I've got a regional forest and fire service that wants a small fixed-wing observation drone to patrol fire risk and check storm damage. They fly it with their own crews and pay for every broken part themselves, so a hard landing mustn't write off the whole aircraft. Plan on 200 a year. It should patrol for an hour at about 65 km/h, with control and pictures out to 15 km. Take-off mass is 3.5 kg with the standard 140 g camera; other heads weigh up to 300 g more. The camera has to look straight down and up to 50 degrees forward.

They work from forest tracks, so there's no runway. Their catapult pulls with up to 200 N through a ring of 4 mm wire. It has to come down in a clearing at 5 m/s or less, and still do so if the main battery dies in the air. Keep the span under 2.2 m and the length under 1.2 m. Nothing in the packed kit may be longer than 1.05 m, and it goes together in the field without tools. They charge 14.8 V packs, and I want 650 W of drive for climbing out over trees. Expect 40 °C air, hours in full sun and the odd shower.

I'd like our build cost under 4,000 euros without the camera, with the tooling paid off in the first year. We have machining, sheet metal, plastic forming, routing, laser cutting, printing, welding, painting and electronics assembly in house. Outside we can call on moulders, foundries, a composites firm, extruders, spring makers and platers.

---

**Loads from the catapult, the air and the clearing**

1. **Mass cases.** I estimate 3.74 kg with the standard camera and 4.04 kg with the heaviest. Structure is sized for 4.04 kg.
2. **Launch.** 200 N on 3.5 kg gives 57 m/s². The 0.85 kg battery then pushes aft with 49 N.
3. **Flight.** I take 4 g for gusts and turns: 4 × 4.04 × 9.81 = 159 N of lift. One wing panel has about 45% of the area, so it carries 72 N at 0.41 m from its root, or 30 N m.
4. **Recovery.** I allow 300 N for the canopy's opening shock. Fully open at 65 km/h it would pull 640 N, so this counts on the aircraft slowing first; the shock must be measured before release.

**An aircraft that lands without a runway**

5. **Parachute, not a belly landing.** A belly landing needs a long clear strip. A 1.4 m annular canopy, with a drag coefficient of about 2.1, brings 4.04 kg down at √(39.6 / (0.61 × 1.54 × 2.1)) = 4.5 m/s. A plain canopy at 1.5 would need 1.48 m to reach even 5 m/s, and more packing room.
6. **Propeller in front, blades that fold.** A pusher would turn where the cord and canopy leave. In front, a rigid propeller would strike the ground. These blades swing back 76° and lie along the nose.
7. **Upright V-tail on a boom.** A level tail at boom height would catch the grass whenever the aircraft lands rolled, and needs a fin as well. The V rises 33° on each side and does both jobs with two panels, not three.
8. **Four modules.** A one-piece 2.0 m wing breaks the 1.05 m packing limit. Pod, two wings and boom with tail part at three toggle latches, and the longest is about 0.94 m. A damaged module is swapped, not the aircraft.

**Shells that 200 aircraft a year can pay for**

9. **Formed ABS sheet.** Glass and aramid laminate would be lighter, but sixteen main skins per aircraft means 3,200 hand-laid pieces a year. Injection tools for 0.9 m skins cannot be paid off by 200 sets. Formed ABS serves the cost aim and costs mass. It also lets radio through.
10. **Stiffness from inside.** Pod walls are 1.4 mm, wing skins 1.0 mm. Plywood stringers keep the long flat wing panels under 32 mm wide, against buckling in the sun.

**Wing joint and spar**

11. **Joiner.** A carbon tube, 14 by 10 mm, runs through the pod and 140 mm into each wing. Its section modulus is 199 mm³, so 30 N m gives 150 MPa, against some 600 MPa in compression for lengthwise carbon fibre. A 4 mm pin 80 mm behind it sets the incidence.
12. **Spar.** Carbon caps of 10 × 1 mm sit on a 2 mm plywood web. Just outboard of the sleeve, 20 N m over a 19 mm depth puts about 105 MPa in each cap. A printed box ties the sleeve to web and caps.

**Each moving axis**

13. **Propeller.** The 13 × 10 inch folder needs about 0.6 N m at 7,500 rpm, or 470 W. The 600 rpm/V motor gives 0.016 N m per ampere, so it draws 38 A. The motor is rated 650 W, or 44 A, and the controller 60 A. A freshly charged pack gives up to 16.8 V, at which these blades could draw up to 38 × (16.8 / 14.8)² = 49 A. The autopilot therefore reads the pack's voltage, and the current at the power board's shunt, and eases the throttle to hold the drive to 44 A and to 650 W, which is 39 A at 16.8 V. The motor's own ball bearings carry the propeller.
14. **Ailerons, 20° up and 12° down.** Full dynamic pressure at 120 km/h, 680 Pa, on 545 × 27 mm gives 0.14 N m. The servo's continuous 0.2 N m, through a 15 mm arm and a 19 mm horn, gives 0.25 N m.
15. **Ruddervators, ±20°.** The same sum gives 0.06 N m, against 0.16 N m from the servo's continuous 0.13 N m. The servos sit at the front of the boom to keep mass forward. An unguided 2 mm rod, 344 mm between balls, would buckle at 13 N, below the servo's continuous 17 N. Two formers cut the longest span to 145 mm and raise that to 71 N, above the 53 N peak.
16. **Camera tilt.** The heaviest head adds 0.3 kg at the lenses, 22 mm off the axis: 0.065 N m, against the servo's continuous 0.13 N m. At 4 g that is 0.26 N m, under its 0.4 N m peak. The canopy's aft pull would make it 0.47 N m with the lenses down, so the autopilot must first park the camera facing forward. If the 6 V supply has failed it cannot, as the backup battery doesn't feed this servo; whether the gears survive being driven back must then be tested, and a stronger servo fitted if they don't. A trunnion and a bush carry the camera, so the servo only turns it. Rubber buffers hang the cradle from the tray.
17. **Parachute release.** A servo draws the hatch's spring bolt and a plunger lifts the hatch. A spring pulls 20 N on a 34 mm lever, 0.68 N m, and a scoop throws the pack into the stream through 39°. A separate 4.8 V battery feeds this servo if the 6 V supply fails.

**Paths for the two big pulls**

18. **Canopy.** An aluminium lug is anchored on the joiner's sleeve and takes the upward pull there. A block under the skin, 6.3 mm below the eye, spreads the aft pull over the pod's back. Bending in the lug there is 287 N × 6.3 mm / 38 mm³ = 48 MPa.
19. **Catapult.** The hook opens aft with a 4.5 mm throat, so the 4 mm ring drops off. Its head sits in a block against the front frame.

**Power, air and leads**

20. **Bought parts.** Motor, controller, blades, servos, latches, hatch bolts, ball links, battery, radios, camera, parachute and carbon stock are bought.
21. **Leads.** One keyed plug parts at each wing root and one at the boom. The arming plug enters the left flank from outside, about 180 mm behind the propeller, and pulling it isolates the motor. The camera's lead has a loop for the tilt.
22. **Cooling and water.** About 870 mm² of inlets feed the pod and 1,500 mm² of belly vents let the air out and drain the autopilot's bay; a slot in the camera window drains the camera's bay. Both boards are varnished and hang face down.

**Making**

- Shells, hatches, doublers: ABS formed in hollow tools and trimmed or routed. The flat servo covers are laser-cut ABS, and the camera window is formed PC. The pod splits on its centre plane, with a lean at the seam so that each half leaves the tool.
- Frames, trays, ribs, webs: laser-cut plywood, with tabs where frames and trays meet. Horns, hatch keels and tail webs are laminate.
- Wing tips, skids, blocks, cradle, scoop: printed ASA. Ruddervators are printed PETG, with layers along the span.
- Nose collar, boom spigot and collar, backplate: turned 6061. The yoke is milled 7075. Spinner and trunnion are acetal.
- Lug and hook: laser-cut aluminium.

**Assembly and service**

1. Fit out frames, trays, boards, camera and release, then bond the pod shells round them.
2. Fit the motor from the front on its plate, then backplate, yoke, blades and spinner.
3. Build each wing in its lower skin and close it with the upper. Add tip, servo and aileron.
4. Close the boom round collar, servo tray and formers; add tail panels and pushrods.
5. Bond the module plugs in a master gauge, so that spare wings and booms fit any pod.
6. In the field: joiner, wings, boom, latches, parachute, battery, covers, arming plug.

With the propeller off, the motor leaves forward after its plate's four screws. The autopilot is reached through a belly cover with four screws, the camera through the side cover.

**Check against the brief**

- Mass 3.5 kg: missed; estimate 3.74 kg, the price of formed ABS. Question to the buyer, before the skin tools are ordered: can catapult and crews work with 3.74 kg, or shall we price lighter laminate skins?
- One hour at 65 km/h: to be tested. Using 85% of 124 Wh and 10 W for electronics leaves 96 W for the motor. At 55% drive efficiency that needs a lift-to-drag ratio near 13, which is demanding; the drag has to be worked out before release, and a shortfall needs a larger pack.
- 15 km link: to be tested; 1 W radios, a whip on the boom and a video aerial behind plastic.
- Camera heads up to 300 g heavier: missed by a little. By the sums above, joiner and tilt servo take the heaviest; the sleeve's printed box is still to be load-tested warm. But the aircraft then weighs 4.04 kg and the parachute is rated for 4 kg, which allows 260 g more. A parachute rated above the mass weighed with the heaviest head must replace it before release; whether its pack fits the bay has to be checked.
- View 0 to 50°: met for the middle of the picture, whose axis clears the window up to 60°. Whether a wide lens loses the picture's edge at 50° is to be tested; if so, the window must reach further forward.
- Catapult, 200 N and 4 mm ring: ring fit met; pull to be tested.
- Descent under 5 m/s: 4.5 m/s calculated, 4.7 m/s in 40 °C air; to be tested.
- Recovery without main power: provided for by the backup battery, to be tested.
- Span and length: met, 2.0 m and 1.07 m against 2.2 m and 1.2 m.
- Packed length: met, 0.94 m against 1.05 m.
- No tools in the field: met; latches, cover bolts and plugs work by hand.
- 14.8 V and 650 W: voltage met, power missed; the motor is rated for it, but this propeller draws about 560 W of it at 7,500 rpm. Before release, blades that load the motor to 44 A at 14.8 V must be found on a test stand, with its temperature watched for 40 °C air. A freshly charged pack would drive them past 44 A and 650 W, but the autopilot's limits hold them there. Neither these blades nor the stronger parachute is in the model yet: it still has the 13 × 10 inch blades and the parachute rated for 4 kg.
- 40 °C, sun and showers: to be tested; covers fit closely but have no seals, which must be added if a spray test wets boards or plugs. PETG softens near 80 °C: the ruddervators must be measured in the sun, and printed in ASA if they come close.
- Hard landings: to be tested; skids hold the window 5 mm off the ground, and modules swap. The bonded pod cannot be reopened, so a broken frame costs a pod. If drops at 4.7 m/s break one, it must be thickened.
- Cost: not costed. Parts, labour and a 200th of the tooling have to be summed against 4,000 euros before release. Formed skins, laser-cut plywood, stock carbon and bought mechanisms serve it.

Two further limits: the balance point is estimated at 32% of the mean chord, close to my aft limit of 33%, though heavier cameras move it forward. It must be weighed before the first flight, and corrected with nose ballast if it lies too far aft. The propeller's pitch caps level speed near 114 km/h at 7,500 rpm.

design.py (build123d, millimetres) builds the pieces and their assembly, and ends with product, the parts list, where each made piece names the folder of its shop programs. Its other words: bodies: what moves as one, the first standing still; joins: how the copies of a body hold; joints: a tree, each at 0 in the pose drawn; stops: copies that meet at the end of a range; loops: pins that close a linkage; followers: pushed along until they touch; springs: their two ends; cables: drawn only; order: each copy with the way it comes from, and how far; show: about six seconds of the product at work; yearly: how many are made in a year; spec: the ratings, loads, sizes and flows of such a product; drives: what moves each axis; tools: tool points with their payload; balances: it walks, flies, swims or balances. Part 1 of 4:

FILE: design.py
"""X points forward from the spinner's tip, y along the left wing, z up from the thrust line."""

import math
from collections import namedtuple
from functools import cache

from build123d import *


BOND = 0.1  # glue gap of flat joints
RIM = 0.08  # half the bond line between two shells
FIT = 0.18  # glue gap between a shell and what is bonded into it
SEAM, HINGE_SEAM = 0.6, 2  # gap round covers and control surfaces, and where the parachute hatch swings
PLY, PLY_MID, PLY_THIN, PLY_ROOT = 3, 2, 1.5, 6  # birch plywood
ROUTER_R = 1.2  # inside corners that the trimming cutter leaves

# Pod: station, half width, top, bottom, fullness of the section
POD_ROWS = [(-52, 26, 26, -26, 2), (-64, 30.5, 30.5, -30.5, 2), (-72, 33.5, 33.5, -33.5, 2), (-80, 36.7, 36.5, -36, 2.02), (-100, 45.5, 44.3, -40.5, 2.15), (-130, 56, 54, -45.5, 2.3), (-190, 66, 69, -54, 2.4), (-260, 68, 78, -58, 2.4),
            (-330, 65, 79, -52, 2.4), (-400, 57, 73, -39, 2.35), (-470, 45, 62, -24, 2.2), (-540, 33, 50, -14, 2.04), (-568, 29, 46, -12, 2), (-582, 27.5, 44.5, -10.5, 2)]
POD_FRONT, POD_REAR, POD_WALL = -64, -568, 1.4
POD_DRAFT = 0.075  # lean at the centre seam, for each unit of fullness over an ellipse
STUB_FACE, STUB_CORNER = 72.8, 0.75  # its rib clears the formed inside corner by so much
STUB_ROWS = [(STUB_FACE, 0, 0, 0, 0), (68, 0.5, 1.9, 1.8, 0.5), (63, 1.6, 5.5, 5, 1.3), (57, 3.6, 9, 8.5, 2.7), (50, 6.3, 11.5, 11, 5), (40, 9.5, 13, 12, 9)]  # y; growth above, below, ahead, behind
OVAL_FRONT, OVAL_REAR, OVAL_SEAT = -129, -298, 49.5  # battery hatch
OVAL = [(40, 36), (85, 71), (165, 102), (31, 150)]  # its arcs in plan: radius, and the angle at which each ends; a fifth closes it
CHUTE_FRONT, CHUTE_REAR, CHUTE_SEAT, CHUTE_R = -406, -532, 32, (46, 18)  # parachute hatch from the side; front and rear corner
COVER_FRONT, COVER_REAR, COVER_TOP, COVER_R = -120, -280, 32, (12, 30)  # side cover, even about the thrust line
WINDOW_X, WINDOW_SIZE, WINDOW_R, WINDOW_GAP = -218, (106, 50), 10, 0.15  # belly window
DRAIN_X, DRAIN_L, DRAIN_W = -264, 12, 4  # slot across the window, behind the camera's view, that drains its bay
LEDGE_X, LEDGE_W, LEDGE_T, LEDGE_LAP = (-151, -301), 66, 1.4, 3.5  # doubler from frame to frame, on which the window lies
SKID_X, SKID_Y, SKID_DEPTH, SKID_RAMP = (-144, -304), (26, 32), 5, 30  # runners beside the window; their depth is below the belly's centre line
STRIP_T, BELLY_STRIP, BOOM_STRIP = 0.7, (-406, -533, 14), (-716, -956, 10)  # strips inside the seams: from, to, width
DOUBLER_T, SILL_X, SILL_Z = 2, (-440, -554), (10, CHUTE_SEAT)  # doublers at the tail servos' opening and under the parachute's sills
BELLY_X, BELLY_HOLE, BELLY_HOLE_R = -353, (80, 68), 18  # opening under the avionics
BELLY_LAP, BELLY_GAP, BELLY_COVER_T, BELLY_SCREWS, BELLY_SCREW_HOLE = 7, 0.04, 1, (79, 67), 3.4  # its cover
VENT_Y, VENT_SIZE = (-21, -7, 7, 21), (56, 7)  # cooling outlets in that cover, which also drain the belly
BELLY_INLET = (-83, -109, 11, 10)  # cooling inlet under motor and controller, one in each shell: from, to, off centre, width
ARMING_AT, ARMING_BLOCK = (-212, 53, -16), (28, 18)  # socket of the arming plug in the left flank
HOOK_X, HOOK_NECK, HOOK_L, HOOK_THROAT, HOOK_FINGER = -121, 9, 22, 4.5, 4.5  # launch hook
HOOK_BLOCK, HOOK_HEAD = (-114, 28, -36), (-118, -143, 5.5)  # its block: front, width, top; its head: from, to, depth

# Wing and tail panels, each from its root's leading edge; edge is half the trailing edge, hinge a fraction of the chord
Panel = namedtuple("Panel", "span root tip sweep thick camber edge wall hinge")
WING = Panel(880, 186, 113, 43, 0.13, 0.04, 0.7, 1.0, 0.83)
TAIL = Panel(254, 105, 75, 61, 0.09, 0, 0.7, 0.7, 0.70)
WING_ROOT, INCIDENCE = (-262, 73.1, 34.5), 3
TAIL_X, TAIL_ROOT, DIHEDRAL = -931, 14.8, 33
AILERON = (57, 602)
AILERON_RANGE, RUDDER_RANGE = (-12, 20), (-20, 20)
AILERON_GAP = 2.7  # of the lower skin behind the hinge, for the way down
TIP_ROWS = [(880.2, -43, -158.5, 1), (892, -44, -157.5, 1), (903, -47.5, -156, 0.98), (912, -54, -154, 0.9), (919, -62, -152.5, 0.76), (924, -73, -151, 0.56), (926.9, -88, -148, 0.3)]  # span, nose, tail, thickness; the cap steps out at the trailing edge
LAMP_AT, LAMP_ANGLE, LAMP_NOTCH = (-59, 902, 3), 45, 6.2
TAPE_T, TAPE_W = 0.2, 9  # aramid hinge strips

# Inside the wing
SPAR_F, CAP_W, CAP_T = 0.33, 10, 1
NOSE_F, STRINGER_F, STRINGER_FROM = 0.06, (0.5, 0.67), 30  # fractions of the chord; the front stringer starts clear of the plug's leads
JOINER_X, JOINER_Z, JOINER_D, JOINER_BORE, JOINER_IN = -51, 7, 14, 10, 140
BOX_FRONT = JOINER_X - 2  # of the block that ties the sleeve to the spar
SLEEVE_D, SLEEVE_BORE, SLEEVE_L = 16, 14.1, 143.5
ROOT_FACE = -0.25  # the root rib stands proud of the skins and bears on the stub
PIN_X, PIN_Z, PIN_D, PIN_L, PIN_HOLE = -131, 5.5, 4, 14, 4.1  # incidence pin
WING_PLUG = (-101, 7)
TIP_PINS, TIP_PIN_D, TIP_PIN_L, TIP_WIRE = ((-92, 4.5), (-116, 4)), 3, 10, (-64, 4)
SERVO_RIBS, RIB_WIRE, SHELF_TABS = (288, 346), (-101, 4), ((-77, -82), (-117, -127))
WING_SERVO_AT = (-90, 326, 3.8)
SHELF_X = (-75.5, -130)
SERVO_HOLE = (-99, 316, 46, 44)  # opening in the lower skin: middle and size
SERVO_COVER_T, SERVO_COVER_LAP = 0.5, 4
WEB_WIRE = 200
HORN_T, HORN_EYE = 1.5, 3.2
PITOT_S, PITOT_Z, PITOT_D, PITOT_OUT, PITOT_IN = 311, 1.5, 7, 40, 20
PITOT_BLOCK = (4, 21, 15)  # from and to behind the leading edge, width
SENSOR, SENSOR_AT = (20, 12, 9), (-52, 372)

# Boom: station, radius
BOOM_Z, BOOM_WALL = 17, 1.0
BOOM_ROWS = [(-585, 27.2), (-593, 26.6), (-680, 22), (-760, 18.6), (-850, 16), (-930, 14.5)]
BOOM_FRONT, BOOM_END = -593, -1038
BAND_PROUD = 0.6  # the collar's band stands above the shells
SPIGOT_D, SPIGOT_BORE, SPIGOT_FRONT, SPIGOT_END = 46, 43.4, -555, -613
INDEX_R, INDEX_D, INDEX_L = 25.3, 2.5, 16  # pin that clocks the boom
INDEX_IN = 5  # its depth in the spigot; the rest finds the collar before the plug meets its socket
SADDLE, SADDLE_WIRE = (-958, -1023), -4.2
SMA_D, SMA_L, SMA_THREAD = 6.35, 18, 6  # SMA socket, 1/4-36
TAIL_RODS, TAIL_ROD_D, TAIL_ROD_L, TAIL_ROD_FROM = (-40, -62), 4, 100, 2.5
TAIL_RIB = 82
TAIL_SERVO_AT, BOOM_TRAY_END = (-665, 11.6, 8.3), -715
BOOM_HOLE_X, BOOM_HOLE, BOOM_HOLE_TOP, BOOM_COVER_LAP, BOOM_COVER_T = -662.5, (48, 34), 6, (4, 2.2), 0.7  # opening under the tail servos
BOOM_HOLE_R = (4, 14)  # its front and rear corners
RUDDER_ROOT, RUDDER_BEVEL, RUDDER_BALL = 1.5, 23, (8, 12.5)  # the ball: along the span, above the chord
ROD_SLOT = (-876, -930, 4.8)
FORMER_X, GUIDE_D, FORMER_WIRE = (-770, -862), 4.2, (BOOM_Z - 2, 4)  # formers that guide the pushrods; height and size of the antenna cable's hole
ANTENNA_X, ANTENNA_RAKE, ANTENNA_L, ANTENNA_D = -1014, 20, 122, 8.5

# Nose and propeller
COLLAR_FRONT, COLLAR_R, FIREWALL = -41, 24.4, 3.04
COLLAR_LIP, COLLAR_LAND, COLLAR_WALL = 14.5, 4.5, 1.6  # the lip flares with the pod, and ends in a land for the chuck
FLANGE_T, FLANGE_BORE, FLANGE_PCD, FLANGE_SCREW, LEAD_NOTCH = 5, 36.2, 42, 2.5, (14, 22.3)  # the motor comes out forward on its plate
INLET = (-50, -62, 4)
CHIN_INLET, CHIN_R = 30, 3.5  # width of the inlet in the collar's underside
MOTOR_D, MOTOR_L, MOTOR_SHAFT, MOTOR_PCD, SHAFT_END = 35, 48, 5, 25, -27
RING_REAR, RING_FRONT, RING_R, RING_BORE = -40, -31, (23.5, 20.6), 19.2
YOKE_REAR, YOKE_T, YOKE_W, BLADE_PIN_R = -36.5, 8, 14, 24
FORK_R, FOLD_ROOM = 1.6, 1.5
BLADE_ROOT, BLADE_PIN = 8, 3
COLLET_D, COLLET_CONE, COLLET_END = 8, 10, -19  # M8 collet adapter for a 5 mm shaft
YOKE_SINK = 10.5  # countersink that clears the collet's cone
SPINNER_ROWS = [(RING_FRONT, 20.5), (-20, 15.6), (-10, 9.8), (-1.5, 3.9)]
SPINNER_SEAT, SPINNER_BORE = -4.4, 2.9
BLADE_ROWS = [(7, 12, 5.4, 90, 7), (14, 15, 4.8, 62, 10.2), (26, 19.5, 3.8, 39, 12.5), (45, 20.5, 3, 30.5, 13), (70, 20, 2.4, 23.5, 13), (100, 17, 1.8, 18, 13), (124, 13, 1.3, 15.5, 13), (136, 8, 1, 14, 12.7), (141, 2.5, 0.7, 14, 12)]  # from the pin: chord, thickness, pitch angle, offset forward
BLADE_KNEE = [(11, 0), (14, 8), (0, 8)]  # sets the blade ahead of its pin, so that it folds along the nose
PROP_ANGLE, BLADE_LAGS, BLADE_FOLD = 26, (14.5, 11.5), 76
LIFT = 73.7  # of the thrust line above the floor

# Inside the pod
FRAME_X = (-148.3, -303.5, -403.5, -536)
TRAY_FRONT, TRAY_TOP, DECK_TOP, SHELF_TOP, FLOOR_TOP, FLOOR_REAR = -98, 9, 9, 54, 5, -552
TAB, TRAY_HALF = 14, 61
BATTERY, BATTERY_FRONT = (138, 66, 42), -150
PACK_X, PACK_HALF, PACK_INSET, PACK_BEVEL = (-422, -515.5), (44, 28.5), 3.6, (36, 32)  # packed parachute; it passes the opening's sill; height and angle of its rear bevel
EJECTOR_PIVOT, EJECTOR_R, EJECTOR_T, EJECTOR_BACK = (-519.5, 27), 3.5, 1.6, (42, 36)  # scoop that throws it out; width and top of its back wall
EJECTOR_NECK = 4  # wall that carries the spring's pull from its floor up to its pivot
EJECTOR_LEVER, EJECTOR_RIBS, EJECTOR_RIB_END, EJECTOR_PLAY = 34, (5.5, 7.5), -440, 0.4
EJECTOR_PIN, PIVOT_L, SPRING_PIN_L, POST_REAR, POST_TAB = 3, 14, 24, -531, (-518, -528)
SPRING_D, SPRING_WIRE, SPRING_COILS, SPRING_FREE = 9, 1, 50, 65  # pulls 20 N with the hatch shut and 12 N at the end of the throw
STRAP_X, STRAP_W, STRAP_T = (-175, -255), 20, 1
XT30, XT30_AT = (5.2, 10.2), (-268, 54)  # XT30 plug of the backup battery
TIE_W, ESC_TIE = 3.6, -113  # cable ties round motor controller and radios
XT60, XT60_AT = (8, 16), (-186, -48)  # XT60 plugs; the battery's stands beside it, open to the hatch and the side cover
SOCKET_FLANGE, POWER_Y = 1.5, 11
ESC, ESC_X = (28, 58, 11), -114
POWER_X, POWER_BOARD, POWER_HOLES = -175, (46, 84), (38, 76)
POWER_PORTS = {"battery": (14, -POWER_Y), "arming": (14, POWER_Y), "plus": (14, 26), "minus": (14, -26), "trunk": (1, 37.5), "signal": (3, -37)}
PILOT_X, PILOT_BOARD, PILOT_HOLES = -338, (56, 72), (30.5, 30.5)  # 30.5 mm flight controller pattern
PILOT_PORTS = {"trunk": (23.5, 12), "camera": (23.5, -6), "tilt": (23.5, -16), "backup": (14, -31.5), "left wing": (2, -31.5), "radio": (-11, -31.5),
               "boom": (-23.5, -4), "release": (-23.5, 8), "video": (-23.5, 19), "service": (-23.5, -17), "right wing": (-5, 31.5), "receiver": (11, 31.5)}
BOARD_T, BOARD_R, STANDOFF = 1.6, 2, 8
WIRE_D, WIRE_HOLE, WIRE_PITCH = 3.6, 2.8, 7.2  # silicone wire of the motor circuit
RADIO, RADIO_X, RADIO_Y = (30, 24, 9), -384, 21
RECEIVER, RECEIVER_X = (30, 30, 9), -348
DIPOLE, DIPOLE_AT = (3, 6, 52), (-43.6, -7)  # video antenna, upright behind the plastic skin
BACKUP, BACKUP_AT = (42, 11, 29), (-232, 49.5)
CAMERA, CAMERA_AT = (36, 56, 38), (-243, 0, -25)
TRUNNION_D, TRUNNION_T, TRUNNION_SCREWS, TRUNNION_PLAY, END_PLAY = 24, 5, 15, 0.3, 0.1
BUFFER, BUFFER_PITCH = 8, (72, 84)
CRADLE_T, CHEEK_T, CRADLE_GAP, CHEEK_SCREWS = 3, 3.3, 58, ((33.5, 13.5), (-33.5, 13.5))
LUG_T, LUG_W, LUG_EYE, LUG_BLOCK = 2.28, 10, 84, (28, 24, 69)  # the block: length, width, underside
KEEL_T, KEEL_DEPTH, KEEL_NOSE, KEEL_PLAY = 2, 5, 9.5, 0.3
HATCH_PIVOT, HATCH_OPEN, HATCH_PIN, HATCH_NOTCH, TETHER_X = (-534.5, 46), 70, (2, 18), -538.7, -440
TETHER_BIGHT = [(-442, 22), (-480, 31), (-490, 22), (-481, 13), (-450, 13)]  # the tether's slack lies on the pack: station, angle from the top
HINGE_BLOCK = (-531, -550, 19, 38)  # front, rear, width, underside
PLUNGER, PLUNGER_PIN, PLUNGER_OUT, PLUNGER_STROKE = (6, 28), 3, 2.5, 8
BRACKET_FRONT, BRACKET_W, BRACKET_T, BRACKET_LOW, BRACKET_SCREWS = -388, 38, 4, 29, ((13, 34), (-13, 34))
RELEASE_Y, RELEASE_TURN = 5.2, 60

# Draw latches, 50 x 18, and their catch plates
LATCH_X, LATCH_S, BOOM_LATCH_X, BOOM_LATCH_UP = -72, 7, -568.5, 0.2
LATCH_L, LATCH_W, LEVER_W, LATCH_T, LATCH_WIRE, CATCH_R = 50, 18, 12, 1, 1.5, 2
LATCH_PIVOT, LATCH_BAIL, LATCH_REACH, LATCH_R = 6.2, (-5, 4.6), 17, 4.8
LATCH_DRAW, BAIL_BOW = 0.35, 3  # the hook stands so far beyond the free bail, whose bowed legs spring
LATCH_HOLES, CATCH_HOLE, CATCH_PITCH, CATCH_SLOT = (-8, -22), 7, 10, 4.8  # the catch's slots let each latch be set to its draw
KEEPER, KEEPER_T, KEEPER_RIM = (22.4, 18.4), 6, 6.6
NUT_PLATE, NUT_PLATE_T = (24, 9), 3.04

# Spring bolts of the three covers, from the cover's edge
BOLT_D, BOLT_DEPTH, BOLT_OUT, BOLT_TRAVEL = 2.5, 5, 5, 6
BOLT_KNOB, BOLT_SLOT, BOLT_STUD, BOLT_BODY = -11, (-9.5, -24, 2.6), -31, (-5, -34, 7)
GRIP = 7  # length of the tab by which a cover is lifted

# Servos: case length, width and height, output from the near end, pitch of the screws, arm
Servo = namedtuple("Servo", "long wide high near pitch arm")
WING_SERVO, SMALL_SERVO = Servo(30, 10, 28, 6, 36, 15), Servo(23, 8, 17, 5, 28.5, 7.5)
EAR, EAR_T, LUG_PAD, SERVO_BOLT_HOLE = 3.5, 1, 1.2, 2.2
ARM_LOW, ARM_T, ARM_W = 2, 1.8, 4.4
ARM_PLAY = 0.1  # of the camera servo's arm in the trunnion's slot
BALL_D, BALL_H, LINK_L, ROD_D, ROD_IN, ROD_THREAD = 4.8, 4.5, 14, 2, 7, 9  # M2 ball links
PLUG, PLUG_NOSE, BOOM_PLUG_Z = (20, 8), 4.8, 24  # keyed nine-pin plug at each module joint
PLUG_FLOAT, PLUG_LEAD = 0.3, 0.6  # its play on each side, which the floating contacts follow, and its lead-in


BOOM_AXIS = Axis((0, 0, BOOM_Z), (1, 0, 0))
HANDS = (1, -1)  # left, right


def between(rows, x):
    """The columns of a table at x, on smooth curves through its rows, which run aft."""
    def slope(k, i):
        j = min(max(k, 1), len(rows) - 2)
        a, b, c = rows[j - 1:j + 2]
        p, q = (b[i] - a[i]) / (b[0] - a[0]), (c[i] - b[i]) / (c[0] - b[0])
        return p + (q - p) * (2 * rows[k][0] - a[0] - b[0]) / (c[0] - a[0])
    k = min(max(sum(r[0] > x for r in rows) - 1, 0), len(rows) - 2)
    h = rows[k + 1][0] - rows[k][0]
    t = (x - rows[k][0]) / h
    return [(1 + 2 * t) * (1 - t) ** 2 * rows[k][i] + t * (1 - t) ** 2 * h * slope(k, i) + t * t * (3 - 2 * t) * rows[k + 1][i] + t * t * (t - 1) * h * slope(k + 1, i) for i in range(1, len(rows[0]))]


def solve(error, low, high):
    """Where error changes its sign between low and high."""
    sign = error(low) > 0
    for _ in range(40):
        middle = (low + high) / 2
        low, high = (middle, high) if (error(middle) > 0) == sign else (low, middle)
    return low


def steps(a, b, count):
    return [a + (b - a) * k / count for k in range(count + 1)]


def curve(points):
    return Edge.make_spline([Vector(p) for p in points], parameters=list(range(len(points))))


def outline(*runs):
    """A closed wire: a list of points is a smooth curve, one point a corner, and straight lines join them."""
    runs = [[Vector(p) for p in run] if isinstance(run, list) else [Vector(run)] for run in runs]
    edges = []
    for run, following in zip(runs, runs[1:] + runs[:1]):
        if len(run) > 1:
            edges.append(curve(run))
        if (run[-1] - following[0]).length > 1e-6:
            edges.append(Edge.make_line(run[-1], following[0]))
    return Wire(edges)


def block(x, y, z):
    return Solid.make_box(abs(x[1] - x[0]), abs(y[1] - y[0]), abs(z[1] - z[0]), Plane((min(x), min(y), min(z))))


def prism(face, plane, low, high):
    return Solid.extrude(plane.offset(low) * face, plane.z_dir * (high - low))


def frame(origin, x, z):
    """A place whose z axis is z, and whose x axis lies as near to x as it can."""
    x, z = Vector(x), Vector(z).normalized()
    return Plane(origin, x_dir=x - z * x.dot(z), z_dir=z).location


def point(place, *xyz):
    return (place * Pos(*xyz)).position


def way(place, *xyz):
    return point(place, *xyz) - place.position


def pod_point(x, angle, inset=0, thick=0):
    """y, z on the pod's left side at an angle from the top, inset under the skin, with room for a frame that is so thick."""
    def raw(x, a):
        wide, top, bottom, n = between(POD_ROWS, x)
        r = (abs(math.sin(a)) ** n + abs(math.cos(a)) ** n) ** (-1 / n)
        y = wide * r * math.sin(a)
        return Vector(y, (top + bottom) / 2 + ((top - bottom) / 2 - POD_DRAFT * (n - 2) * y) * r * math.cos(a))
    along = (raw(x, angle + 1e-3) - raw(x, angle - 1e-3)).normalized()
    out = Vector(-along.Y, along.X) if 1e-6 < angle < math.pi - 1e-6 else Vector(0, math.cos(angle))
    slope = (raw(x + 0.5, angle) - raw(x - 0.5, angle)).dot(out)
    p = raw(x, angle) - out * (inset * math.hypot(1, slope) + abs(slope) * thick / 2)
    return max(p.X, 0), p.Y


def pod_top(x, inset=0):
    return pod_point(x, 0, inset)[1]


def pod_angle(x, z, inset, thick=0):
    return solve(lambda a: pod_point(x, a, inset, thick)[1] - z, 0, math.pi)


def pod_width(x, z, inset=0):
    return pod_point(x, pod_angle(x, z, inset), inset)[0]


def belly_place(x, y):
    """A place on the pod's underside: z points out of the skin, x forward."""
    def at(x, y):
        return Vector(x, y, pod_point(x, solve(lambda a: pod_point(x, a)[0] - abs(y), math.pi / 2, math.pi))[1])
    forward = at(x + 1, y) - at(x - 1, y)
    return frame(at(x, y), forward, (at(x, y + 1) - at(x, y - 1)).cross(forward))


def pod_bottom(x):
    return pod_point(x, math.pi)[1]


@cache
def pod_body(inset=0, flare=0):
    """The pod without its stubs. With flare: its left half, carried so far past the centre plane."""
    sections = []
    for x in steps(POD_FRONT + 6, POD_REAR - 6, 30):
        points = [Vector(x, *pod_point(x, a, inset)) for a in steps(0, math.pi, 12)]
        lean, pace = POD_DRAFT * (between(POD_ROWS, x)[3] - 2), points[1].Y * 1.012
        side = Edge.make_spline(points, [Vector(0, pace, -lean * pace), Vector(0, -pace, -lean * pace)], parameters=list(range(13)), scale=False)
        past = [points[-1], points[-1] + Vector(0, -flare, -0.1 * flare), points[0] + Vector(0, -flare, 0.1 * flare), points[0]]
        sections.append(Wire([side, *(Edge.make_line(a, b) for a, b in zip(past, past[1:]))] if flare else [side, side.mirror(Plane.XZ)]))
    return Solid.make_loft(sections)


def chord(panel, s):
    return panel.root + (panel.tip - panel.root) * s / panel.span


def skin_point(panel, s, f, side, inset=0):
    """x, z at the fraction f of the chord, s from the root, on the upper (1) or lower (-1) skin; NACA four-digit sections."""
    def raw(f):
        half = 5 * panel.thick * (0.2969 * math.sqrt(f) - 0.126 * f - 0.3516 * f ** 2 + 0.2843 * f ** 3 - 0.1036 * f ** 4)
        mean = panel.camber * ((0.8 * f - f * f) / 0.16 if f < 0.4 else (0.2 + 0.8 * f - f * f) / 0.36)
        return Vector(-panel.sweep * s / panel.span - f * chord(panel, s), chord(panel, s) * (mean + side * half) + side * panel.edge * f)
    along = (raw(f + 1e-6) - raw(max(f - 1e-6, 0))).normalized()
    p = raw(f) - Vector(along.Y, -along.X) * side * inset
    return p.X, p.Y


def fraction(panel, s, x):
    return (-panel.sweep * s / panel.span - x) / chord(panel, s)


def skin_z(panel, s, x, side, inset=0):
    return skin_point(panel, s, solve(lambda f: skin_point(panel, s, f, side, inset)[0] - x, 0.004, 1.01), side, inset)[1]


def skin_line(panel, s, side, inset=0, above=RIM, start=None, end=None):
    """Points along a skin from nose to tail, as far as it stays so far off the chord plane."""
    height = lambda f: side * skin_point(panel, s, f, side, inset)[1] - above
    start = start or solve(height, 0, 0.2)
    end = end or (1 if height(1) > 0 else solve(height, 0.4, 1))
    a, b = math.sqrt(start), math.sqrt(end)
    return [skin_point(panel, s, (a + (b - a) * t ** 1.25) ** 2, side, inset) for t in steps(0, 1, 18)]


def skin_frame(panel, s, x, side, hand=1):
    """A place on a skin: z points out of it, x forward."""
    at = lambda s, x: Vector(x, hand * s, skin_z(panel, s, x, side))
    forward = at(s, x + 3) - at(s, x - 3)
    return frame(at(s, x), forward, forward.cross(at(s + 5, x) - at(s - 5, x)) * side * hand)


def hinge_point(panel, s, hand=1):
    x, z = skin_point(panel, s, panel.hinge, 1, -TAPE_T / 2)
    return Vector(x, hand * s, z)


@cache
def skin_body(panel, side):
    """One whole skin of a left panel."""
    sections = []
    for s in (0, panel.span):
        outer, inner = ([(x, s, z) for x, z in skin_line(panel, s, side, inset)] for inset in (0, panel.wall))
        sections.append(outline(outer, (outer[-1][0], s, side * RIM), inner[::-1]))
    return Solid.make_loft(sections, ruled=True)


def rib_face(panel, s, start=None, end=None, thick=PLY):
    """The room between the skins, for a rib that is so thick and lies outboard of s."""
    inset = panel.wall + FIT + thick * panel.sweep / panel.span * 0.1
    upper, lower = (skin_line(panel, s + thick / 2, side, inset, 0.3, start, end) for side in (1, -1))
    return Face(outline(upper, lower[::-1]))


def web_face(panel, span, behind, f, thick, insets=None):
    """A web along the span, so far behind the fraction f of the chord: its face, and its two ends in plan."""
    insets = insets or dict.fromkeys((1, -1), panel.wall + FIT)
    ends = [Vector(skin_point(panel, s, f, 1)[0] - behind, s) for s in span]
    long = (ends[1] - ends[0]).length
    z = lambda p, side: side * min(side * skin_z(panel, p.Y, p.X + d, side, insets[side]) for d in (-thick / 2, thick / 2))
    return Face(outline((0, z(ends[0], -1)), (long, z(ends[1], -1)), (long, z(ends[1], 1)), (0, z(ends[0], 1)))), ends


def web_place(ends, hand):
    a, b = (Vector(p.X, hand * p.Y) for p in ends)
    return frame(a, b - a, (b - a).cross(Vector(0, 0, 1)))


def behind_hinge(panel, span, behind):
    """In plan, all that lies more than so far behind the hinge line, over that part of the span."""
    a, b = ((hinge_point(panel, s).X - behind, s) for s in span)
    return Face(outline(a, b, (b[0] - 60, b[1]), (a[0] - 60, a[1])))


def wing_place(hand):
    return Pos(WING_ROOT[0], hand * WING_ROOT[1], WING_ROOT[2]) * Rot(0, -INCIDENCE, 0)


def tail_place(hand):
    return Pos(TAIL_X, 0, BOOM_Z) * Rot(hand * DIHEDRAL, 0, 0) * Pos(0, hand * TAIL_ROOT, 0)


def stub_point(y, f, side, inset=0):
    """x, z on the wing stub at y, in the wing's frame; it flares toward the pod."""
    def raw(y, f):
        above, below, ahead, behind = between(STUB_ROWS, y)
        x, z = skin_point(WING, 0, f, side)
        return Vector(x + ahead * (1 - f) ** 6 - behind * f ** 4, z + side * (above if side > 0 else below) * math.tanh(3 * math.sqrt(f)) * (1 - 0.4 * f ** 3))
    along = (raw(y, f + 1e-6) - raw(y, max(f - 1e-6, 0))).normalized()
    out = Vector(along.Y, -along.X) * side if f else Vector(1, 0)
    return raw(y, f) - out * inset * math.hypot(1, (raw(y - 0.5, f) - raw(y + 0.5, f)).dot(out))


@cache
def stub_body(inset=0):
    sections = []
    for y in steps(STUB_FACE - inset, STUB_ROWS[-1][0], 6):
        end = 1
        if inset:  # the room ends where the two walls meet
            room = lambda f: min(stub_point(y, f, 1, inset).Y - stub_point(y, f, -1, inset).Y - 1.7, (1 - f) * WING.root - inset)
            end = solve(room, 0.5, 1)
        upper, lower = ([stub_point(y, end * t ** 2.4, side, inset) for t in steps(0, 1, 14)] for side in (1, -1))
        sections.append(outline([(p.X, y - WING_ROOT[1], p.Y) for p in upper[::-1] + lower[1:]]))
    return wing_place(1) * Solid.make_loft(sections)


@cache
def pod_half():
    """The left half of the pod as it leaves the tool."""
    outside = pod_body(0, 3).fuse(stub_body())
    room = pod_body(POD_WALL, 4).fuse(stub_body(POD_WALL)).solid()
    crease = max((e for e in room.edges() if e.bounding_box().min.Y > STUB_ROWS[-1][0]), key=lambda e: e.bounding_box().size.X * e.bounding_box().size.Y)
    room = room.fillet(POD_WALL, [crease])
    return (outside & block((POD_FRONT, POD_REAR), (RIM, 100), (-100, 100))).cut(room).solid()


def boom_radius(x):
    return between(BOOM_ROWS, x)[0] if x > BOOM_ROWS[-1][0] else BOOM_ROWS[-1][1]


@cache
def boom_body(inset=0, past=0):
    """The boom so far under its skin, carried so far past its front."""
    (neck, r), front, end = BOOM_ROWS[-1], BOOM_FRONT + past, BOOM_END + BOOM_ROWS[-1][1]
    with BuildPart() as body:
        with BuildSketch(Plane.XZ.shift_origin((0, 0, BOOM_Z))):
            with BuildLine():
                add(curve([(x, inset - boom_radius(x)) for x in steps(front, neck, 12)]))
                Line((neck, inset - r), (end, inset - r))
                RadiusArc((end, inset - r), (BOOM_END + inset, 0), r - inset)
                Polyline((BOOM_END + inset, 0), (front, 0), (front, inset - boom_radius(front)))
            make_face()
        revolve(axis=BOOM_AXIS)
    return body.solid()


# Covers and their openings

def oval_face(less=0):
    ray = lambda angle: Vector(1, 0).rotate(Axis.Z, angle)
    closing = sum(r * (ray(b).Y - ray(a).Y) for (r, b), (_, a) in zip(OVAL, [(0, 0)] + OVAL)) / ray(OVAL[-1][1]).Y
    radii, ends = [r for r, _ in OVAL] + [closing] + [r for r, _ in OVAL[:0:-1]], [a for _, a in OVAL] + [360 - a for _, a in OVAL[::-1]]
    angle, arcs = -OVAL[0][1], []
    at = Vector(OVAL_FRONT - radii[0], 0) + ray(angle) * radii[0]
    for r, end in zip(radii, ends):
        centre = at - ray(angle) * r
        arcs.append(Edge.make_three_point_arc(*(centre + ray(a) * (r - less) for a in steps(angle, end, 2))))
        at, angle = centre + ray(end) * r, end
    return Face(Wire(arcs))


def chute_face(less=0):
    """The parachute's opening from the side, as x and z; with less, its hatch."""
    rear = CHUTE_REAR + HINGE_SEAM * bool(less)
    with BuildSketch() as side:
        Polygon((CHUTE_FRONT - less, CHUTE_SEAT + less), (CHUTE_FRONT - less, 95), (rear, 95), (rear, CHUTE_SEAT + less), align=None)
        for end, r in zip((-1, 0), CHUTE_R):
            fillet(side.vertices().filter_by(lambda v: abs(v.Y - CHUTE_SEAT - less) < 1e-3).sort_by(Axis.X)[end], r - less)
    return side.face()


def cover_face(less=0):
    with BuildSketch() as side:
        with Locations(((COVER_FRONT + COVER_REAR) / 2, 0)):
            Rectangle(COVER_FRONT - COVER_REAR - 2 * less, 2 * (COVER_TOP - less))
        for end, r in zip((-1, 0), COVER_R):
            fillet(side.vertices().group_by(Axis.X)[end], r - less)
    return side.face()


def rounded_face(x, y, long, wide, r, angle=0):
    with BuildSketch() as plan:
        with Locations((x, y)):
            RectangleRounded(long, wide, r, rotation=angle)
    return plan.face()


def slot_face(a, b, wide):
    """A slot with round ends that reaches from a to b."""
    a, b = Vector(a), Vector(b)
    with BuildSketch() as plan:
        with Locations((a + b) / 2):
            SlotOverall((b - a).length, wide, rotation=math.degrees(math.atan2(b.Y - a.Y, b.X - a.X)))
    return plan.face()


def round_face(x, y, d):
    return Face(Wire.make_circle(d / 2, Plane((x, y, 0), x_dir=(3, 4, 0))))


def window_face(less=0):
    return rounded_face(WINDOW_X, 0, WINDOW_SIZE[0] - 2 * less, WINDOW_SIZE[1] - 2 * less, WINDOW_R - less)


@cache
def bolt_place(cover):
    """At a cover's front edge: x points aft along the bolt, z out of the skin."""
    edge, sunk = {"battery": (OVAL_FRONT, 0), "parachute": (CHUTE_FRONT, 0.03), "side": (COVER_FRONT, -0.06)}[cover]  # set by the skin's curve
    on = (lambda x: Vector(x, -pod_width(x, 0, sunk), 0)) if cover == "side" else (lambda x: Vector(x, 0, pod_top(x, sunk)))
    near, far = on(edge - BOLT_BODY[0]), on(edge - BOLT_BODY[1] * 0.95)
    aft = (near - far).normalized()
    middle = (near.X + far.X) / 2
    out = aft.cross(Vector(0, pod_width(middle, 1) - pod_width(middle, -1), -2) if cover == "side" else Vector(0, -1, 0))
    return frame(near + aft * (BOLT_BODY[0] / aft.X), aft, out)


def bolt_holes(cover):
    """The knob's slot and the stud's hole, in plan or, for the side cover, as x and z; each with the depth that takes it through the skin."""
    place, holes = bolt_place(cover), []
    for near, far, wide in (BOLT_SLOT, (BOLT_STUD + 1.6, BOLT_STUD - 1.6, BOLT_SLOT[2] + 0.2)):
        ends = [point(place, along, 0, -deep) for along in (near, far) for deep in (0, POD_WALL + 0.4)]
        holes.append((slot_face((min(p.X for p in ends), 0), (max(p.X for p in ends), 0), wide), min(-p.Y if cover == "side" else p.Z for p in ends) - 1))
    return holes


def grip_face(cover):
    edge = bolt_place(cover).position.X
    return slot_face((edge + 4, 0), (edge - SEAM - GRIP - 1.5, 0), KEEL_T + 0.4)


def wing_latch_place(hand):
    on = wing_place(hand) * skin_frame(WING, LATCH_S, LATCH_X, 1, hand)
    return on * Pos(0, 0, 0.02) * Rot(0, 0, -90 * hand)


def boom_latch_place():
    rise = between(POD_ROWS, POD_REAR)[0] - boom_radius(BOOM_FRONT)
    along = Vector(POD_REAR - BOOM_FRONT, 0, rise)
    return frame((BOOM_LATCH_X, 0, pod_top(POD_REAR) + BOOM_LATCH_UP), along, along.cross(Vector(0, 1, 0)))


def boom_catch_place():
    bail = point(boom_latch_place(), LATCH_REACH + LATCH_WIRE / 2, 0, LATCH_BAIL[1])
    a, b = (Vector(x, 0, pod_top(x) + 0.05) for x in (bail.X + 1, bail.X + 9))
    along = (b - a).normalized()
    return frame(a, along, along.cross(Vector(0, 1, 0))) * Pos((bail - a).dot(along) - LATCH_WIRE / 2 + LATCH_DRAW, 0, 0)


def wing_catch_place(hand):
    return wing_latch_place(hand) * Pos(LATCH_REACH + LATCH_DRAW, 0, 0)


def keeper_face(more=0):
    """The left catch's recess in plan; it ends at the stub's rib."""
    y = STUB_FACE - POD_WALL - FIT - PLY - BOND - KEEPER[1] / 2
    return rounded_face(wing_catch_place(1).position.X, y, KEEPER[0] + 2 * more, KEEPER[1] + 2 * more, 1.6 + more)


def pod_top_holes():
    """What is routed from above into the left half, with the height down to which it goes."""
    lug = joiner_place().position.X
    catch = point(boom_catch_place(), CATCH_HOLE, CATCH_PITCH / 2, -0.7)
    return [(oval_face(), OVAL_SEAT), *bolt_holes("battery"), *bolt_holes("parachute"),
            (slot_face((lug + 7.5, 0), (lug - 7.5, 0), LUG_T + 0.4), 74), (slot_face((CHUTE_REAR + 4, 0), (HATCH_NOTCH - 1, 0), KEEL_T + 2 * KEEL_PLAY), 45), (round_face(catch.X, catch.Y, 3.6), 45),
            (keeper_face(FIT), wing_catch_place(1).position.Z - 2.6)]


def pod_side_holes(hand):
    """What is routed from the side, as x and z, with the distance from the centre plane down to which it goes."""
    at = lambda x, z: (point(wing_place(1), x, 0, z).X, point(wing_place(1), x, 0, z).Z)
    holes = [(chute_face(), -0.5), (round_face(*at(JOINER_X, JOINER_Z), SLEEVE_D + FIT), 70), (round_face(*at(PIN_X, PIN_Z), PIN_D + 0.4), 70),
             (rounded_face(*at(*WING_PLUG), PLUG[0] + 0.4, PLUG[1] + 0.4, ROUTER_R + 0.5, INCIDENCE), 70)]
    arming = rounded_face(ARMING_AT[0], ARMING_AT[2], XT60[1] + 1, XT60[0] + 1, ROUTER_R + 0.3), ARMING_AT[1] + 4
    return holes + ([arming] if hand > 0 else [(cover_face(), 36), *bolt_holes("side")])


def pod_belly_holes():
    """What is routed from below into the left half, with the height up to which it goes."""
    front, rear, y, wide = BELLY_INLET
    return [(window_face(), -40), (rounded_face(BELLY_X, 0, *BELLY_HOLE, BELLY_HOLE_R), -28), (slot_face((front, y), (rear, y), wide), -29),
            (slot_face((HOOK_X + 1.4, 0), (HOOK_X - HOOK_NECK - 1.4, 0), LUG_T + 0.4), -40)]


def belly_screw_places(hands=HANDS):
    return [belly_place(BELLY_X + k * BELLY_SCREWS[0] / 2, hand * BELLY_SCREWS[1] / 2) for hand in hands for k in (1, -1)]


def riser_notch():
    return slot_face((CHUTE_FRONT + 4, 9), (CHUTE_FRONT - SEAM - 4.5, 9), 3)


def pod_shell(hand):
    with BuildPart() as shell:
        add(pod_half())
        for face, low in pod_top_holes():
            add(prism(face, Plane.XY, low, 100), mode=Mode.SUBTRACT)
        for face, low in pod_side_holes(hand):
            add(prism(face, Plane.XZ, -100, -low), mode=Mode.SUBTRACT)
        for face, high in pod_belly_holes():
            add(prism(face, Plane.XY, -100, high), mode=Mode.SUBTRACT)
        with Locations(*belly_screw_places([1])):
            Hole(BELLY_SCREW_HOLE / 2, 4)
        if hand < 0:
            mirror(about=Plane.XZ, mode=Mode.REPLACE)
    return shell.part


def make_left_pod_shell():
    return pod_shell(1)


def make_right_pod_shell():
    return pod_shell(-1)


def cover_shell(cutter, *notches):
    with BuildPart() as cover:
        add(pod_body() & cutter)
        add(pod_body(POD_WALL), mode=Mode.SUBTRACT)
        for notch in notches:
            add(notch, mode=Mode.SUBTRACT)
    return cover.part


def make_battery_hatch():
    return cover_shell(prism(oval_face(SEAM), Plane.XY, OVAL_SEAT + FIT, 100), prism(grip_face("battery"), Plane.XY, 40, 100))


def make_parachute_hatch():
    return cover_shell(prism(chute_face(SEAM), Plane.XZ, -100, 100), *(prism(face, Plane.XY, 60, 100) for face in (grip_face("parachute"), riser_notch())))


def make_side_cover():
    return cover_shell(prism(cover_face(SEAM), Plane.XZ, 20, 100), prism(grip_face("side"), Plane.XZ, 20, 100))


def drain_face():
    return slot_face((DRAIN_X, DRAIN_L / 2), (DRAIN_X, -DRAIN_L / 2), DRAIN_W)


def make_camera_window():
    return cover_shell(prism(window_face(WINDOW_GAP), Plane.XY, -100, -20), prism(drain_face(), Plane.XY, -100, -20))


def belly_patch(face, inset, thick, *openings):
    """A formed sheet that follows the belly, its outside so far under the skin."""
    with BuildPart() as sheet:
        add(pod_body(inset) & prism(face, Plane.XY, -100, 0))
        add(pod_body(inset + thick), mode=Mode.SUBTRACT)
        for hole in openings:
            add(prism(hole, Plane.XY, -100, 0), mode=Mode.SUBTRACT)
    return sheet.part


def make_window_ledge():
    return belly_patch(strip_face(*LEDGE_X, LEDGE_W), POD_WALL + FIT, LEDGE_T, window_face(LEDGE_LAP))


def strip_face(front, rear, wide):
    return patch((front, rear), (-wide / 2, wide / 2))


def make_belly_strip():
    return belly_patch(strip_face(*BELLY_STRIP), POD_WALL + FIT, STRIP_T)


def sill_doubler(hand):
    """Backs the flank under the parachute's opening, flush with its sill, from the wing stub to the boom's spigot."""
    with BuildPart() as doubler:
        add(pod_body(POD_WALL + FIT) & prism(patch(SILL_X, SILL_Z), Plane.XZ, -100, 0))
        add(pod_body(POD_WALL + FIT + DOUBLER_T), mode=Mode.SUBTRACT)
        if hand < 0:
            mirror(about=Plane.XZ, mode=Mode.REPLACE)
    return doubler.part


def make_left_sill_doubler():
    return sill_doubler(1)


def make_right_sill_doubler():
    return sill_doubler(-1)


def belly_cover_face():
    return rounded_face(BELLY_X, 0, BELLY_HOLE[0] + 2 * BELLY_LAP, BELLY_HOLE[1] + 2 * BELLY_LAP, BELLY_LAP)


def vent_faces():
    return [slot_face((BELLY_X + VENT_SIZE[0] / 2, y), (BELLY_X - VENT_SIZE[0] / 2, y), VENT_SIZE[1]) for y in VENT_Y]


def make_belly_cover():
    with BuildPart() as cover:
        add(belly_patch(belly_cover_face(), -BELLY_GAP - BELLY_COVER_T, BELLY_COVER_T, *vent_faces()))
        with Locations(*belly_screw_places()):
            Hole(BELLY_SCREW_HOLE / 2, 4)
    return cover.part


# Wing and tail skins

def aileron_horn_span():
    outer = WING_SERVO_AT[1] + ARM_LOW + ARM_T
    return outer - HORN_T, outer


def aileron_horn_root():
    x = hinge_point(WING, aileron_horn_span()[0]).X - AILERON_GAP - PLY_THIN - 1.5
    return x, x - 11


def wing_cuts(hand, side):
    """What is routed out of a wing skin, in the left wing's plan."""
    with BuildSketch() as notch:
        add(behind_hinge(WING, (AILERON[0] - SEAM - FIT, AILERON[1] + SEAM + FIT), -SEAM / 2))
        fillet(notch.vertices(), ROUTER_R)
    nose = skin_point(WING, PITOT_S, 0, 1)[0]
    cuts = [notch.face()] + [slot_face((nose + 10, PITOT_S), (nose - (8 if side > 0 else 5), PITOT_S), PITOT_D + 0.6)] * (hand < 0)
    return cuts + ([round_face(LATCH_X, LATCH_S - x, 3.3) for x in LATCH_HOLES] if side > 0 else [rounded_face(*SERVO_HOLE, 3)])


def aileron_plan(side):
    return behind_hinge(WING, AILERON, SEAM / 2 if side > 0 else AILERON_GAP)


def horn_slot():
    (front, rear), s = aileron_horn_root(), sum(aileron_horn_span()) / 2
    return slot_face((front + 0.9, s), (rear - 0.9, s), HORN_T + 0.2)


def tail_cut():
    return behind_hinge(TAIL, (-5, TAIL.span + 5), -SEAM / 2)


def skin(panel, side, hand, cuts=(), keep=None):
    with BuildPart() as shell:
        add(skin_body(panel, side))
        if keep:
            add(prism(keep, Plane.XY, -30, 30), mode=Mode.INTERSECT)
        for face in cuts:
            add(prism(face, Plane.XY, -30, 30), mode=Mode.SUBTRACT)
        if hand < 0:
            mirror(about=Plane.XZ, mode=Mode.REPLACE)
    return shell.part


def make_left_upper_skin():
    return skin(WING, 1, 1, wing_cuts(1, 1))


def make_left_lower_skin():
    return skin(WING, -1, 1, wing_cuts(1, -1))


def make_right_upper_skin():
    return skin(WING, 1, -1, wing_cuts(-1, 1))


def make_right_lower_skin():
    return skin(WING, -1, -1, wing_cuts(-1, -1))


def make_left_aileron_top():
    return skin(WING, 1, 1, keep=aileron_plan(1))


def make_left_aileron_bottom():
    return skin(WING, -1, 1, [horn_slot()], aileron_plan(-1))


def make_right_aileron_top():
    return skin(WING, 1, -1, keep=aileron_plan(1))


def make_right_aileron_bottom():
    return skin(WING, -1, -1, [horn_slot()], aileron_plan(-1))


def make_tail_skin_a():
    """The left panel's upper skin, and the right one's lower."""
    return skin(TAIL, 1, 1, [tail_cut()])


def make_tail_skin_b():
    return skin(TAIL, 1, -1, [tail_cut()])


def lamp_place(hand):
    out = Vector(math.cos(math.radians(LAMP_ANGLE)), hand * math.sin(math.radians(LAMP_ANGLE)), 0)
    return frame((LAMP_AT[0], hand * LAMP_AT[1], LAMP_AT[2]), out.cross(Vector(0, 0, 1)), out)


def wing_tip(hand):
    sections = []
    for s, nose, tail, thick in TIP_ROWS:
        panel = WING._replace(root=nose - tail, thick=WING.thick * thick, camber=WING.camber * (0.5 + 0.5 * thick))
        upper, lower = ([(nose + x, s, z) for x, z in (skin_point(panel, 0, t ** 2.4, side) for t in steps(0, 1, 14))] for side in (1, -1))
        sections.append(outline(upper[::-1] + lower[1:]))
    with BuildPart() as tip:
        add(Solid.make_loft(sections))
        with BuildSketch(Plane(lamp_place(1))):
            Rectangle(LAMP_NOTCH, 20)
        extrude(amount=25, mode=Mode.SUBTRACT)
        with BuildSketch(Plane(lamp_place(1))):  # room for the lamp's legs
            Circle(2)
        extrude(amount=-6, mode=Mode.SUBTRACT)
        with BuildSketch(Plane.XZ.offset(-TIP_ROWS[0][0])):
            with Locations(TIP_WIRE):
                Circle(1.7)
        extrude(amount=-(LAMP_AT[1] - TIP_ROWS[0][0] - 2), mode=Mode.SUBTRACT)
        with BuildSketch(Plane.XZ.offset(-TIP_ROWS[0][0])):
            with Locations(*TIP_PINS):
                Circle(TIP_PIN_D / 2 + 0.15)
        extrude(amount=-(TIP_PIN_L - PLY + 1), mode=Mode.SUBTRACT)
        if hand < 0:
            mirror(about=Plane.XZ, mode=Mode.REPLACE)
    return tip.part


def make_left_wing_tip():
    return wing_tip(1)


def make_right_wing_tip():
    return wing_tip(-1)


def rudder_horn_span():
    inner = RUDDER_BALL[0] + BALL_H
    return inner, inner + HORN_T


def rudder_horn_root():
    x = hinge_point(TAIL, rudder_horn_span()[1]).X - 5.5
    return x, x - 11


def rudder_section(s):
    """A wedge whose nose is bevelled under the hinge."""
    x, z = skin_point(TAIL, s, TAIL.hinge, 1)
    tail = skin_point(TAIL, s, 1, 1)[0]
    x -= SEAM / 2
    foot = x - (2 * z - 0.6) * math.tan(math.radians(RUDDER_BEVEL))
    return [(x, s, z - BOND), (tail, s, TAIL.edge), (tail, s, -TAIL.edge), (foot, s, -z - BOND + 0.6)]


def rudder_place(hand):
    """On the ruddervator's bevelled nose, in its panel's frame: x runs along the hinge, z aft."""
    (top, _, _, foot), (far, *_) = ([Vector(x, hand * s, z) for x, s, z in rudder_section(s)] for s in (RUDDER_ROOT, TAIL.span))
    return frame(top, far - top, (far - top).cross(foot - top) * hand)


def ruddervator(hand):
    (front, rear), (inner, outer) = rudder_horn_root(), rudder_horn_span()
    own = rudder_place(hand).inverse()
    with BuildPart() as surface:
        add(own * Solid.make_loft([outline(*((x, hand * s, z) for x, s, z in rudder_section(s))) for s in (RUDDER_ROOT, TAIL.span + PLY_THIN)], ruled=True))
        chamfer(min(surface.edges(), key=lambda e: math.hypot(e.center().Y, e.center().Z)), 0.5)  # blunts the edge under the hinge
        add(own * block((front + FIT, rear - FIT), (hand * (inner - FIT), hand * (outer + FIT)), (-5, 5)), mode=Mode.SUBTRACT)  # slot for the horn
    return surface.part


def make_left_ruddervator():
    return ruddervator(1)


def make_right_ruddervator():
    return ruddervator(-1)


# Boom

def tail_balls(hand):
    """The middles of the two balls of a ruddervator's pushrod."""
    x, y, z = TAIL_SERVO_AT
    horn = point(tail_place(hand), hinge_point(TAIL, RUDDER_BALL[0]).X - 1, hand * RUDDER_BALL[0], RUDDER_BALL[1])
    return Vector(x, hand * (y - SMALL_SERVO.arm), z - ARM_LOW - ARM_T - BALL_H), horn


def boom_flank():
    """Looks in along the left tail panel's span."""
    return Plane(frame((0, 0, BOOM_Z), (1, 0, 0), way(tail_place(1), 0, 1, 0)))


def boom_flank_holes():
    a, b = tail_balls(1)
    ends = [boom_flank().to_local_coords(a + (b - a) * ((x - a.X) / (b.X - a.X))) for x in ROD_SLOT[:2]]
    return [slot_face(*((p.X, p.Y) for p in ends), ROD_SLOT[2]), *(round_face(TAIL_X + x, 0, TAIL_ROD_D + 0.3) for x in TAIL_RODS)]


def antenna_place():
    rake = math.radians(ANTENNA_RAKE)
    return frame((ANTENNA_X, 0, BOOM_Z + BOOM_ROWS[-1][1] - 2), (1, 0, 0), (-math.sin(rake), 0, math.cos(rake)))


def antenna_hole():
    return slot_face((ANTENNA_X + 5.5, 0), (ANTENNA_X - 6, 0), ANTENNA_D + 0.7)


def boom_hole():
    with BuildSketch() as plan:
        with Locations((BOOM_HOLE_X, 0)):
            Rectangle(*BOOM_HOLE)
        for end, r in zip((-1, 0), BOOM_HOLE_R):
            fillet(plan.vertices().group_by(Axis.X)[end], r)
    return plan.face()


def boom_cover_face():
    (long, wide), (end, side) = BOOM_HOLE, BOOM_COVER_LAP
    return rounded_face(BOOM_HOLE_X, 0, long + 2 * end, wide + 2 * side, BOOM_HOLE_R[0] + side)

def make_boom_cover():
    with BuildPart() as cover:
        add(boom_body(-BOND - BOOM_COVER_T) & prism(boom_cover_face(), Plane.XY, -30, BOOM_Z))
        add(boom_body(-BOND), mode=Mode.SUBTRACT)
    return cover.part


def make_boom_strip():
    """Laps the lower seam from inside, and turned over the upper one."""
    with BuildPart() as strip:
        add(boom_body(BOOM_WALL + FIT) & prism(strip_face(*BOOM_STRIP), Plane.XY, -30, BOOM_Z))
        add(boom_body(BOOM_WALL + FIT + STRIP_T), mode=Mode.SUBTRACT)
    return strip.part


def boom_shell(hand):
    with BuildPart() as shell:
        add(boom_body(0, 2))
        add(boom_body(BOOM_WALL, 3), mode=Mode.SUBTRACT)
        add(block((BOOM_FRONT - BOND, BOOM_END - 5), (RIM, 50), (-50, 80)), mode=Mode.INTERSECT)
        for face in boom_flank_holes():
            add(prism(face, boom_flank(), 9, 30), mode=Mode.SUBTRACT)
        add(prism(antenna_hole(), Plane.XY, BOOM_Z + 10, 60), mode=Mode.SUBTRACT)
        add(prism(boom_hole(), Plane.XY, -30, BOOM_HOLE_TOP), mode=Mode.SUBTRACT)
        if hand < 0:
            mirror(about=Plane.XZ, mode=Mode.REPLACE)
    return shell.part


def make_left_boom_shell():
    return boom_shell(1)


def make_right_boom_shell():
    return boom_shell(-1)


def joiner_place():
    return frame(point(wing_place(1), JOINER_X, -WING_ROOT[1], JOINER_Z), (1, 0, 0), (0, 1, 0))


# Flat pieces: each lies in its XY plane, even about it

ACROSS = Plane.YZ.location  # a frame: its x is the aircraft's y
ALONG = Plane.XZ.location  # a rib or keel: its y is the aircraft's z


def flat(face, thick, *holes):
    with BuildPart() as plate:
        with BuildSketch():
            add(face)
            for hole in holes:
                add(hole, mode=Mode.SUBTRACT)
        extrude(amount=thick / 2, both=True)
    return plate.part


def patch(x, y, more=0):
    """A rectangle between two x and two y, so much larger all round."""
    (x0, x1), (y0, y1) = (min(x) - more, max(x) + more), (min(y) - more, max(y) + more)
    return Face(outline((x0, y0), (x1, y0), (x1, y1), (x0, y1)))


def opening(x, y, r=5):
    return rounded_face(sum(x) / 2, sum(y) / 2, abs(x[1] - x[0]), abs(y[1] - y[0]), r)


def tab_span(middle):
    return middle - TAB / 2, middle + TAB / 2


def tab_slots(top, *middles):
    return [patch(tab_span(y), (top, top - PLY), BOND) for y in middles]


def corners(pitch, x=0):
    return [(x + a * pitch[0] / 2, b * pitch[1] / 2) for a in (1, -1) for b in (1, -1)]


def frame_face(x, top=None):
    """The room across the pod at a frame, whole or up to a height."""
    inset = POD_WALL + (BOND if top else FIT)
    side = [pod_point(x, a, inset, PLY) for a in steps(pod_angle(x, top, inset, PLY) if top else 0, math.pi, 16)]
    return Face(outline(side, [(-y, z) for y, z in side[::-1]]))


def plan_face(front, rear, top):
    """The room along the pod at a tray."""
    side = [(x, min(pod_width(x, z, POD_WALL + FIT) for z in (top, top - PLY))) for x in steps(front, rear, 12)]
    return Face(outline(side, [(x, -y) for x, y in side[::-1]]))


def with_tabs(face, *tabs):
    with BuildSketch() as plate:
        add(face)
        for tab in tabs:
            add(tab)
    return plate.face()


def faces_of(k):
    """Front and rear face of frame k."""
    return FRAME_X[k] + PLY / 2, FRAME_X[k] - PLY / 2


TRAY_TABS, DECK_TABS, SHELF_TABS_Y, FLOOR_TABS, STOP_TABS = (-38, 38), (-12, 12), (-29, 29), (-30, 30), (-27, 27)


def make_front_frame():
    """Carries the battery tray; its two posts stand through the tray and stop the battery."""
    top = TRAY_TOP - PLY - BOND
    posts = [opening(tab_span(y), (top - 5, TRAY_TOP + 22), 3) for y in STOP_TABS]
    keel = patch((-70, -pod_width(FRAME_X[0], 0, POD_WALL + KEEL_DEPTH + 2)), (-2.5, 2.5))
    return flat(with_tabs(frame_face(FRAME_X[0], top), *posts), PLY, opening((-36, 36), (-28, -2), 9), keel)


def make_main_frame():
    holes = [opening((-44, 44), (14, 48), 9), opening((-36, 36), (-14.5, 3.5), 3), opening((-26, 26), (-44, -25), 8), *(round_face(y, 64, 13) for y in (-16, 16))]
    tongue = patch((-5, 5), (pod_top(FRAME_X[1], POD_WALL + KEEL_DEPTH + 3), 90))
    return flat(frame_face(FRAME_X[1]), PLY, *holes, tongue, *tab_slots(TRAY_TOP, *TRAY_TABS), *tab_slots(DECK_TOP, *DECK_TABS), *tab_slots(SHELF_TOP, *SHELF_TABS_Y))


def make_rear_frame():
    """The parachute bay's front wall; the ejector's spring and the tail's leads pass under the bay's floor."""
    bracket = [opening((-BRACKET_W / 2 - 0.3, BRACKET_W / 2 + 0.3), (40, 80), 1), *(round_face(*p, 3.3) for p in BRACKET_SCREWS)]
    ways = [round_face(0, SPRING_Z, SPRING_D + 2), *(round_face(hand * 18, -8, 8) for hand in HANDS)]
    return flat(frame_face(FRAME_X[2], SHELF_TOP + 3.5), PLY, *ways, *bracket, *tab_slots(DECK_TOP, *DECK_TABS), *tab_slots(SHELF_TOP, *SHELF_TABS_Y), *tab_slots(FLOOR_TOP, *FLOOR_TABS))


def make_floor_frame():
    top = FLOOR_TOP - PLY - BOND
    return flat(with_tabs(frame_face(FRAME_X[3], top), *(patch(tab_span(y), (top - 1, FLOOR_TOP)) for y in (-16, 16))), PLY, opening((-14, 14), (-7, -1), 2.5))


def tie_slots(x, y, wide):
    return [rounded_face(x, y + hand * (wide + STRAP_T) / 2, TIE_W + 2, 3, 1) for hand in HANDS]


def make_battery_tray():
    rear = faces_of(1)
    face = with_tabs(plan_face(TRAY_FRONT, rear[0] + BOND, TRAY_TOP), *(patch((rear[0] + 1, rear[1]), tab_span(y)) for y in TRAY_TABS))
    screws = [round_face(*p, 3.2) for p in corners(POWER_HOLES, POWER_X) + corners(BUFFER_PITCH, CAMERA_AT[0])]
    posts = [patch(faces_of(0), tab_span(y), BOND) for y in STOP_TABS]
    sockets = [rounded_face(*at, size[1] + FIT, size[0] + FIT, 1) for at, size in ((XT60_AT, XT60), (XT30_AT, XT30))]
    strap = [rounded_face(x, hand * (BATTERY[1] / 2 + 1), STRAP_W + 2, 3, 1) for x in STRAP_X for hand in HANDS] + tie_slots(ESC_TIE, 0, ESC[1])
    light = [opening((x, x - 36), (-24, 24), 8) for x in (-204, -248)]
    flanks = [patch((start, rear[1]), (hand * TRAY_HALF, hand * 90)) for hand, start in zip(HANDS, (TRAY_FRONT, COVER_REAR - 4))]  # the right edge is the side cover's ledge
    return flat(face, PLY, *screws, *posts, *sockets, *strap, *light, *flanks)


STOP_X = (BATTERY_FRONT - BATTERY[0] - 0.5, faces_of(1)[0] + BOND)


def make_battery_stop():
    """Takes the battery's thrust at the launch."""
    return flat(opening(STOP_X, (-28, 28), 2), PLY_ROOT)


def make_avionics_deck():
    """Autopilot and radios hang under it, facing the belly's opening."""
    front, rear = faces_of(1), faces_of(2)
    tabs = [patch((front[0], rear[1]), tab_span(y)) for y in DECK_TABS]
    face = with_tabs(patch((front[1] - BOND, rear[0] + BOND), (-40, 40)), *tabs)
    ties = [slot for hand in HANDS for slot in tie_slots(RADIO_X, hand * RADIO_Y, RADIO[1])]
    return flat(face, PLY, *(round_face(*p, 3.2) for p in corners(PILOT_HOLES, PILOT_X)), round_face(PILOT_X, 0, 24), opening((RADIO_X - 10, RADIO_X + 10), (-3.5, 3.5), 3), *ties)


def release_place():
    """The release servo stands under the parachute bolt; its arm lies behind the bolt's finger."""
    finger = point(bolt_place("parachute"), BOLT_KNOB, 0, -12)
    half = math.radians(RELEASE_TURN / 2)
    lead = (ARM_W / 2 + 1.25 - RELEASE_Y * math.sin(half)) / math.cos(half)
    return frame((finger.X - lead, RELEASE_Y, SHELF_TOP + EAR + EAR_T), (0, 1, 0), (0, 0, 1))
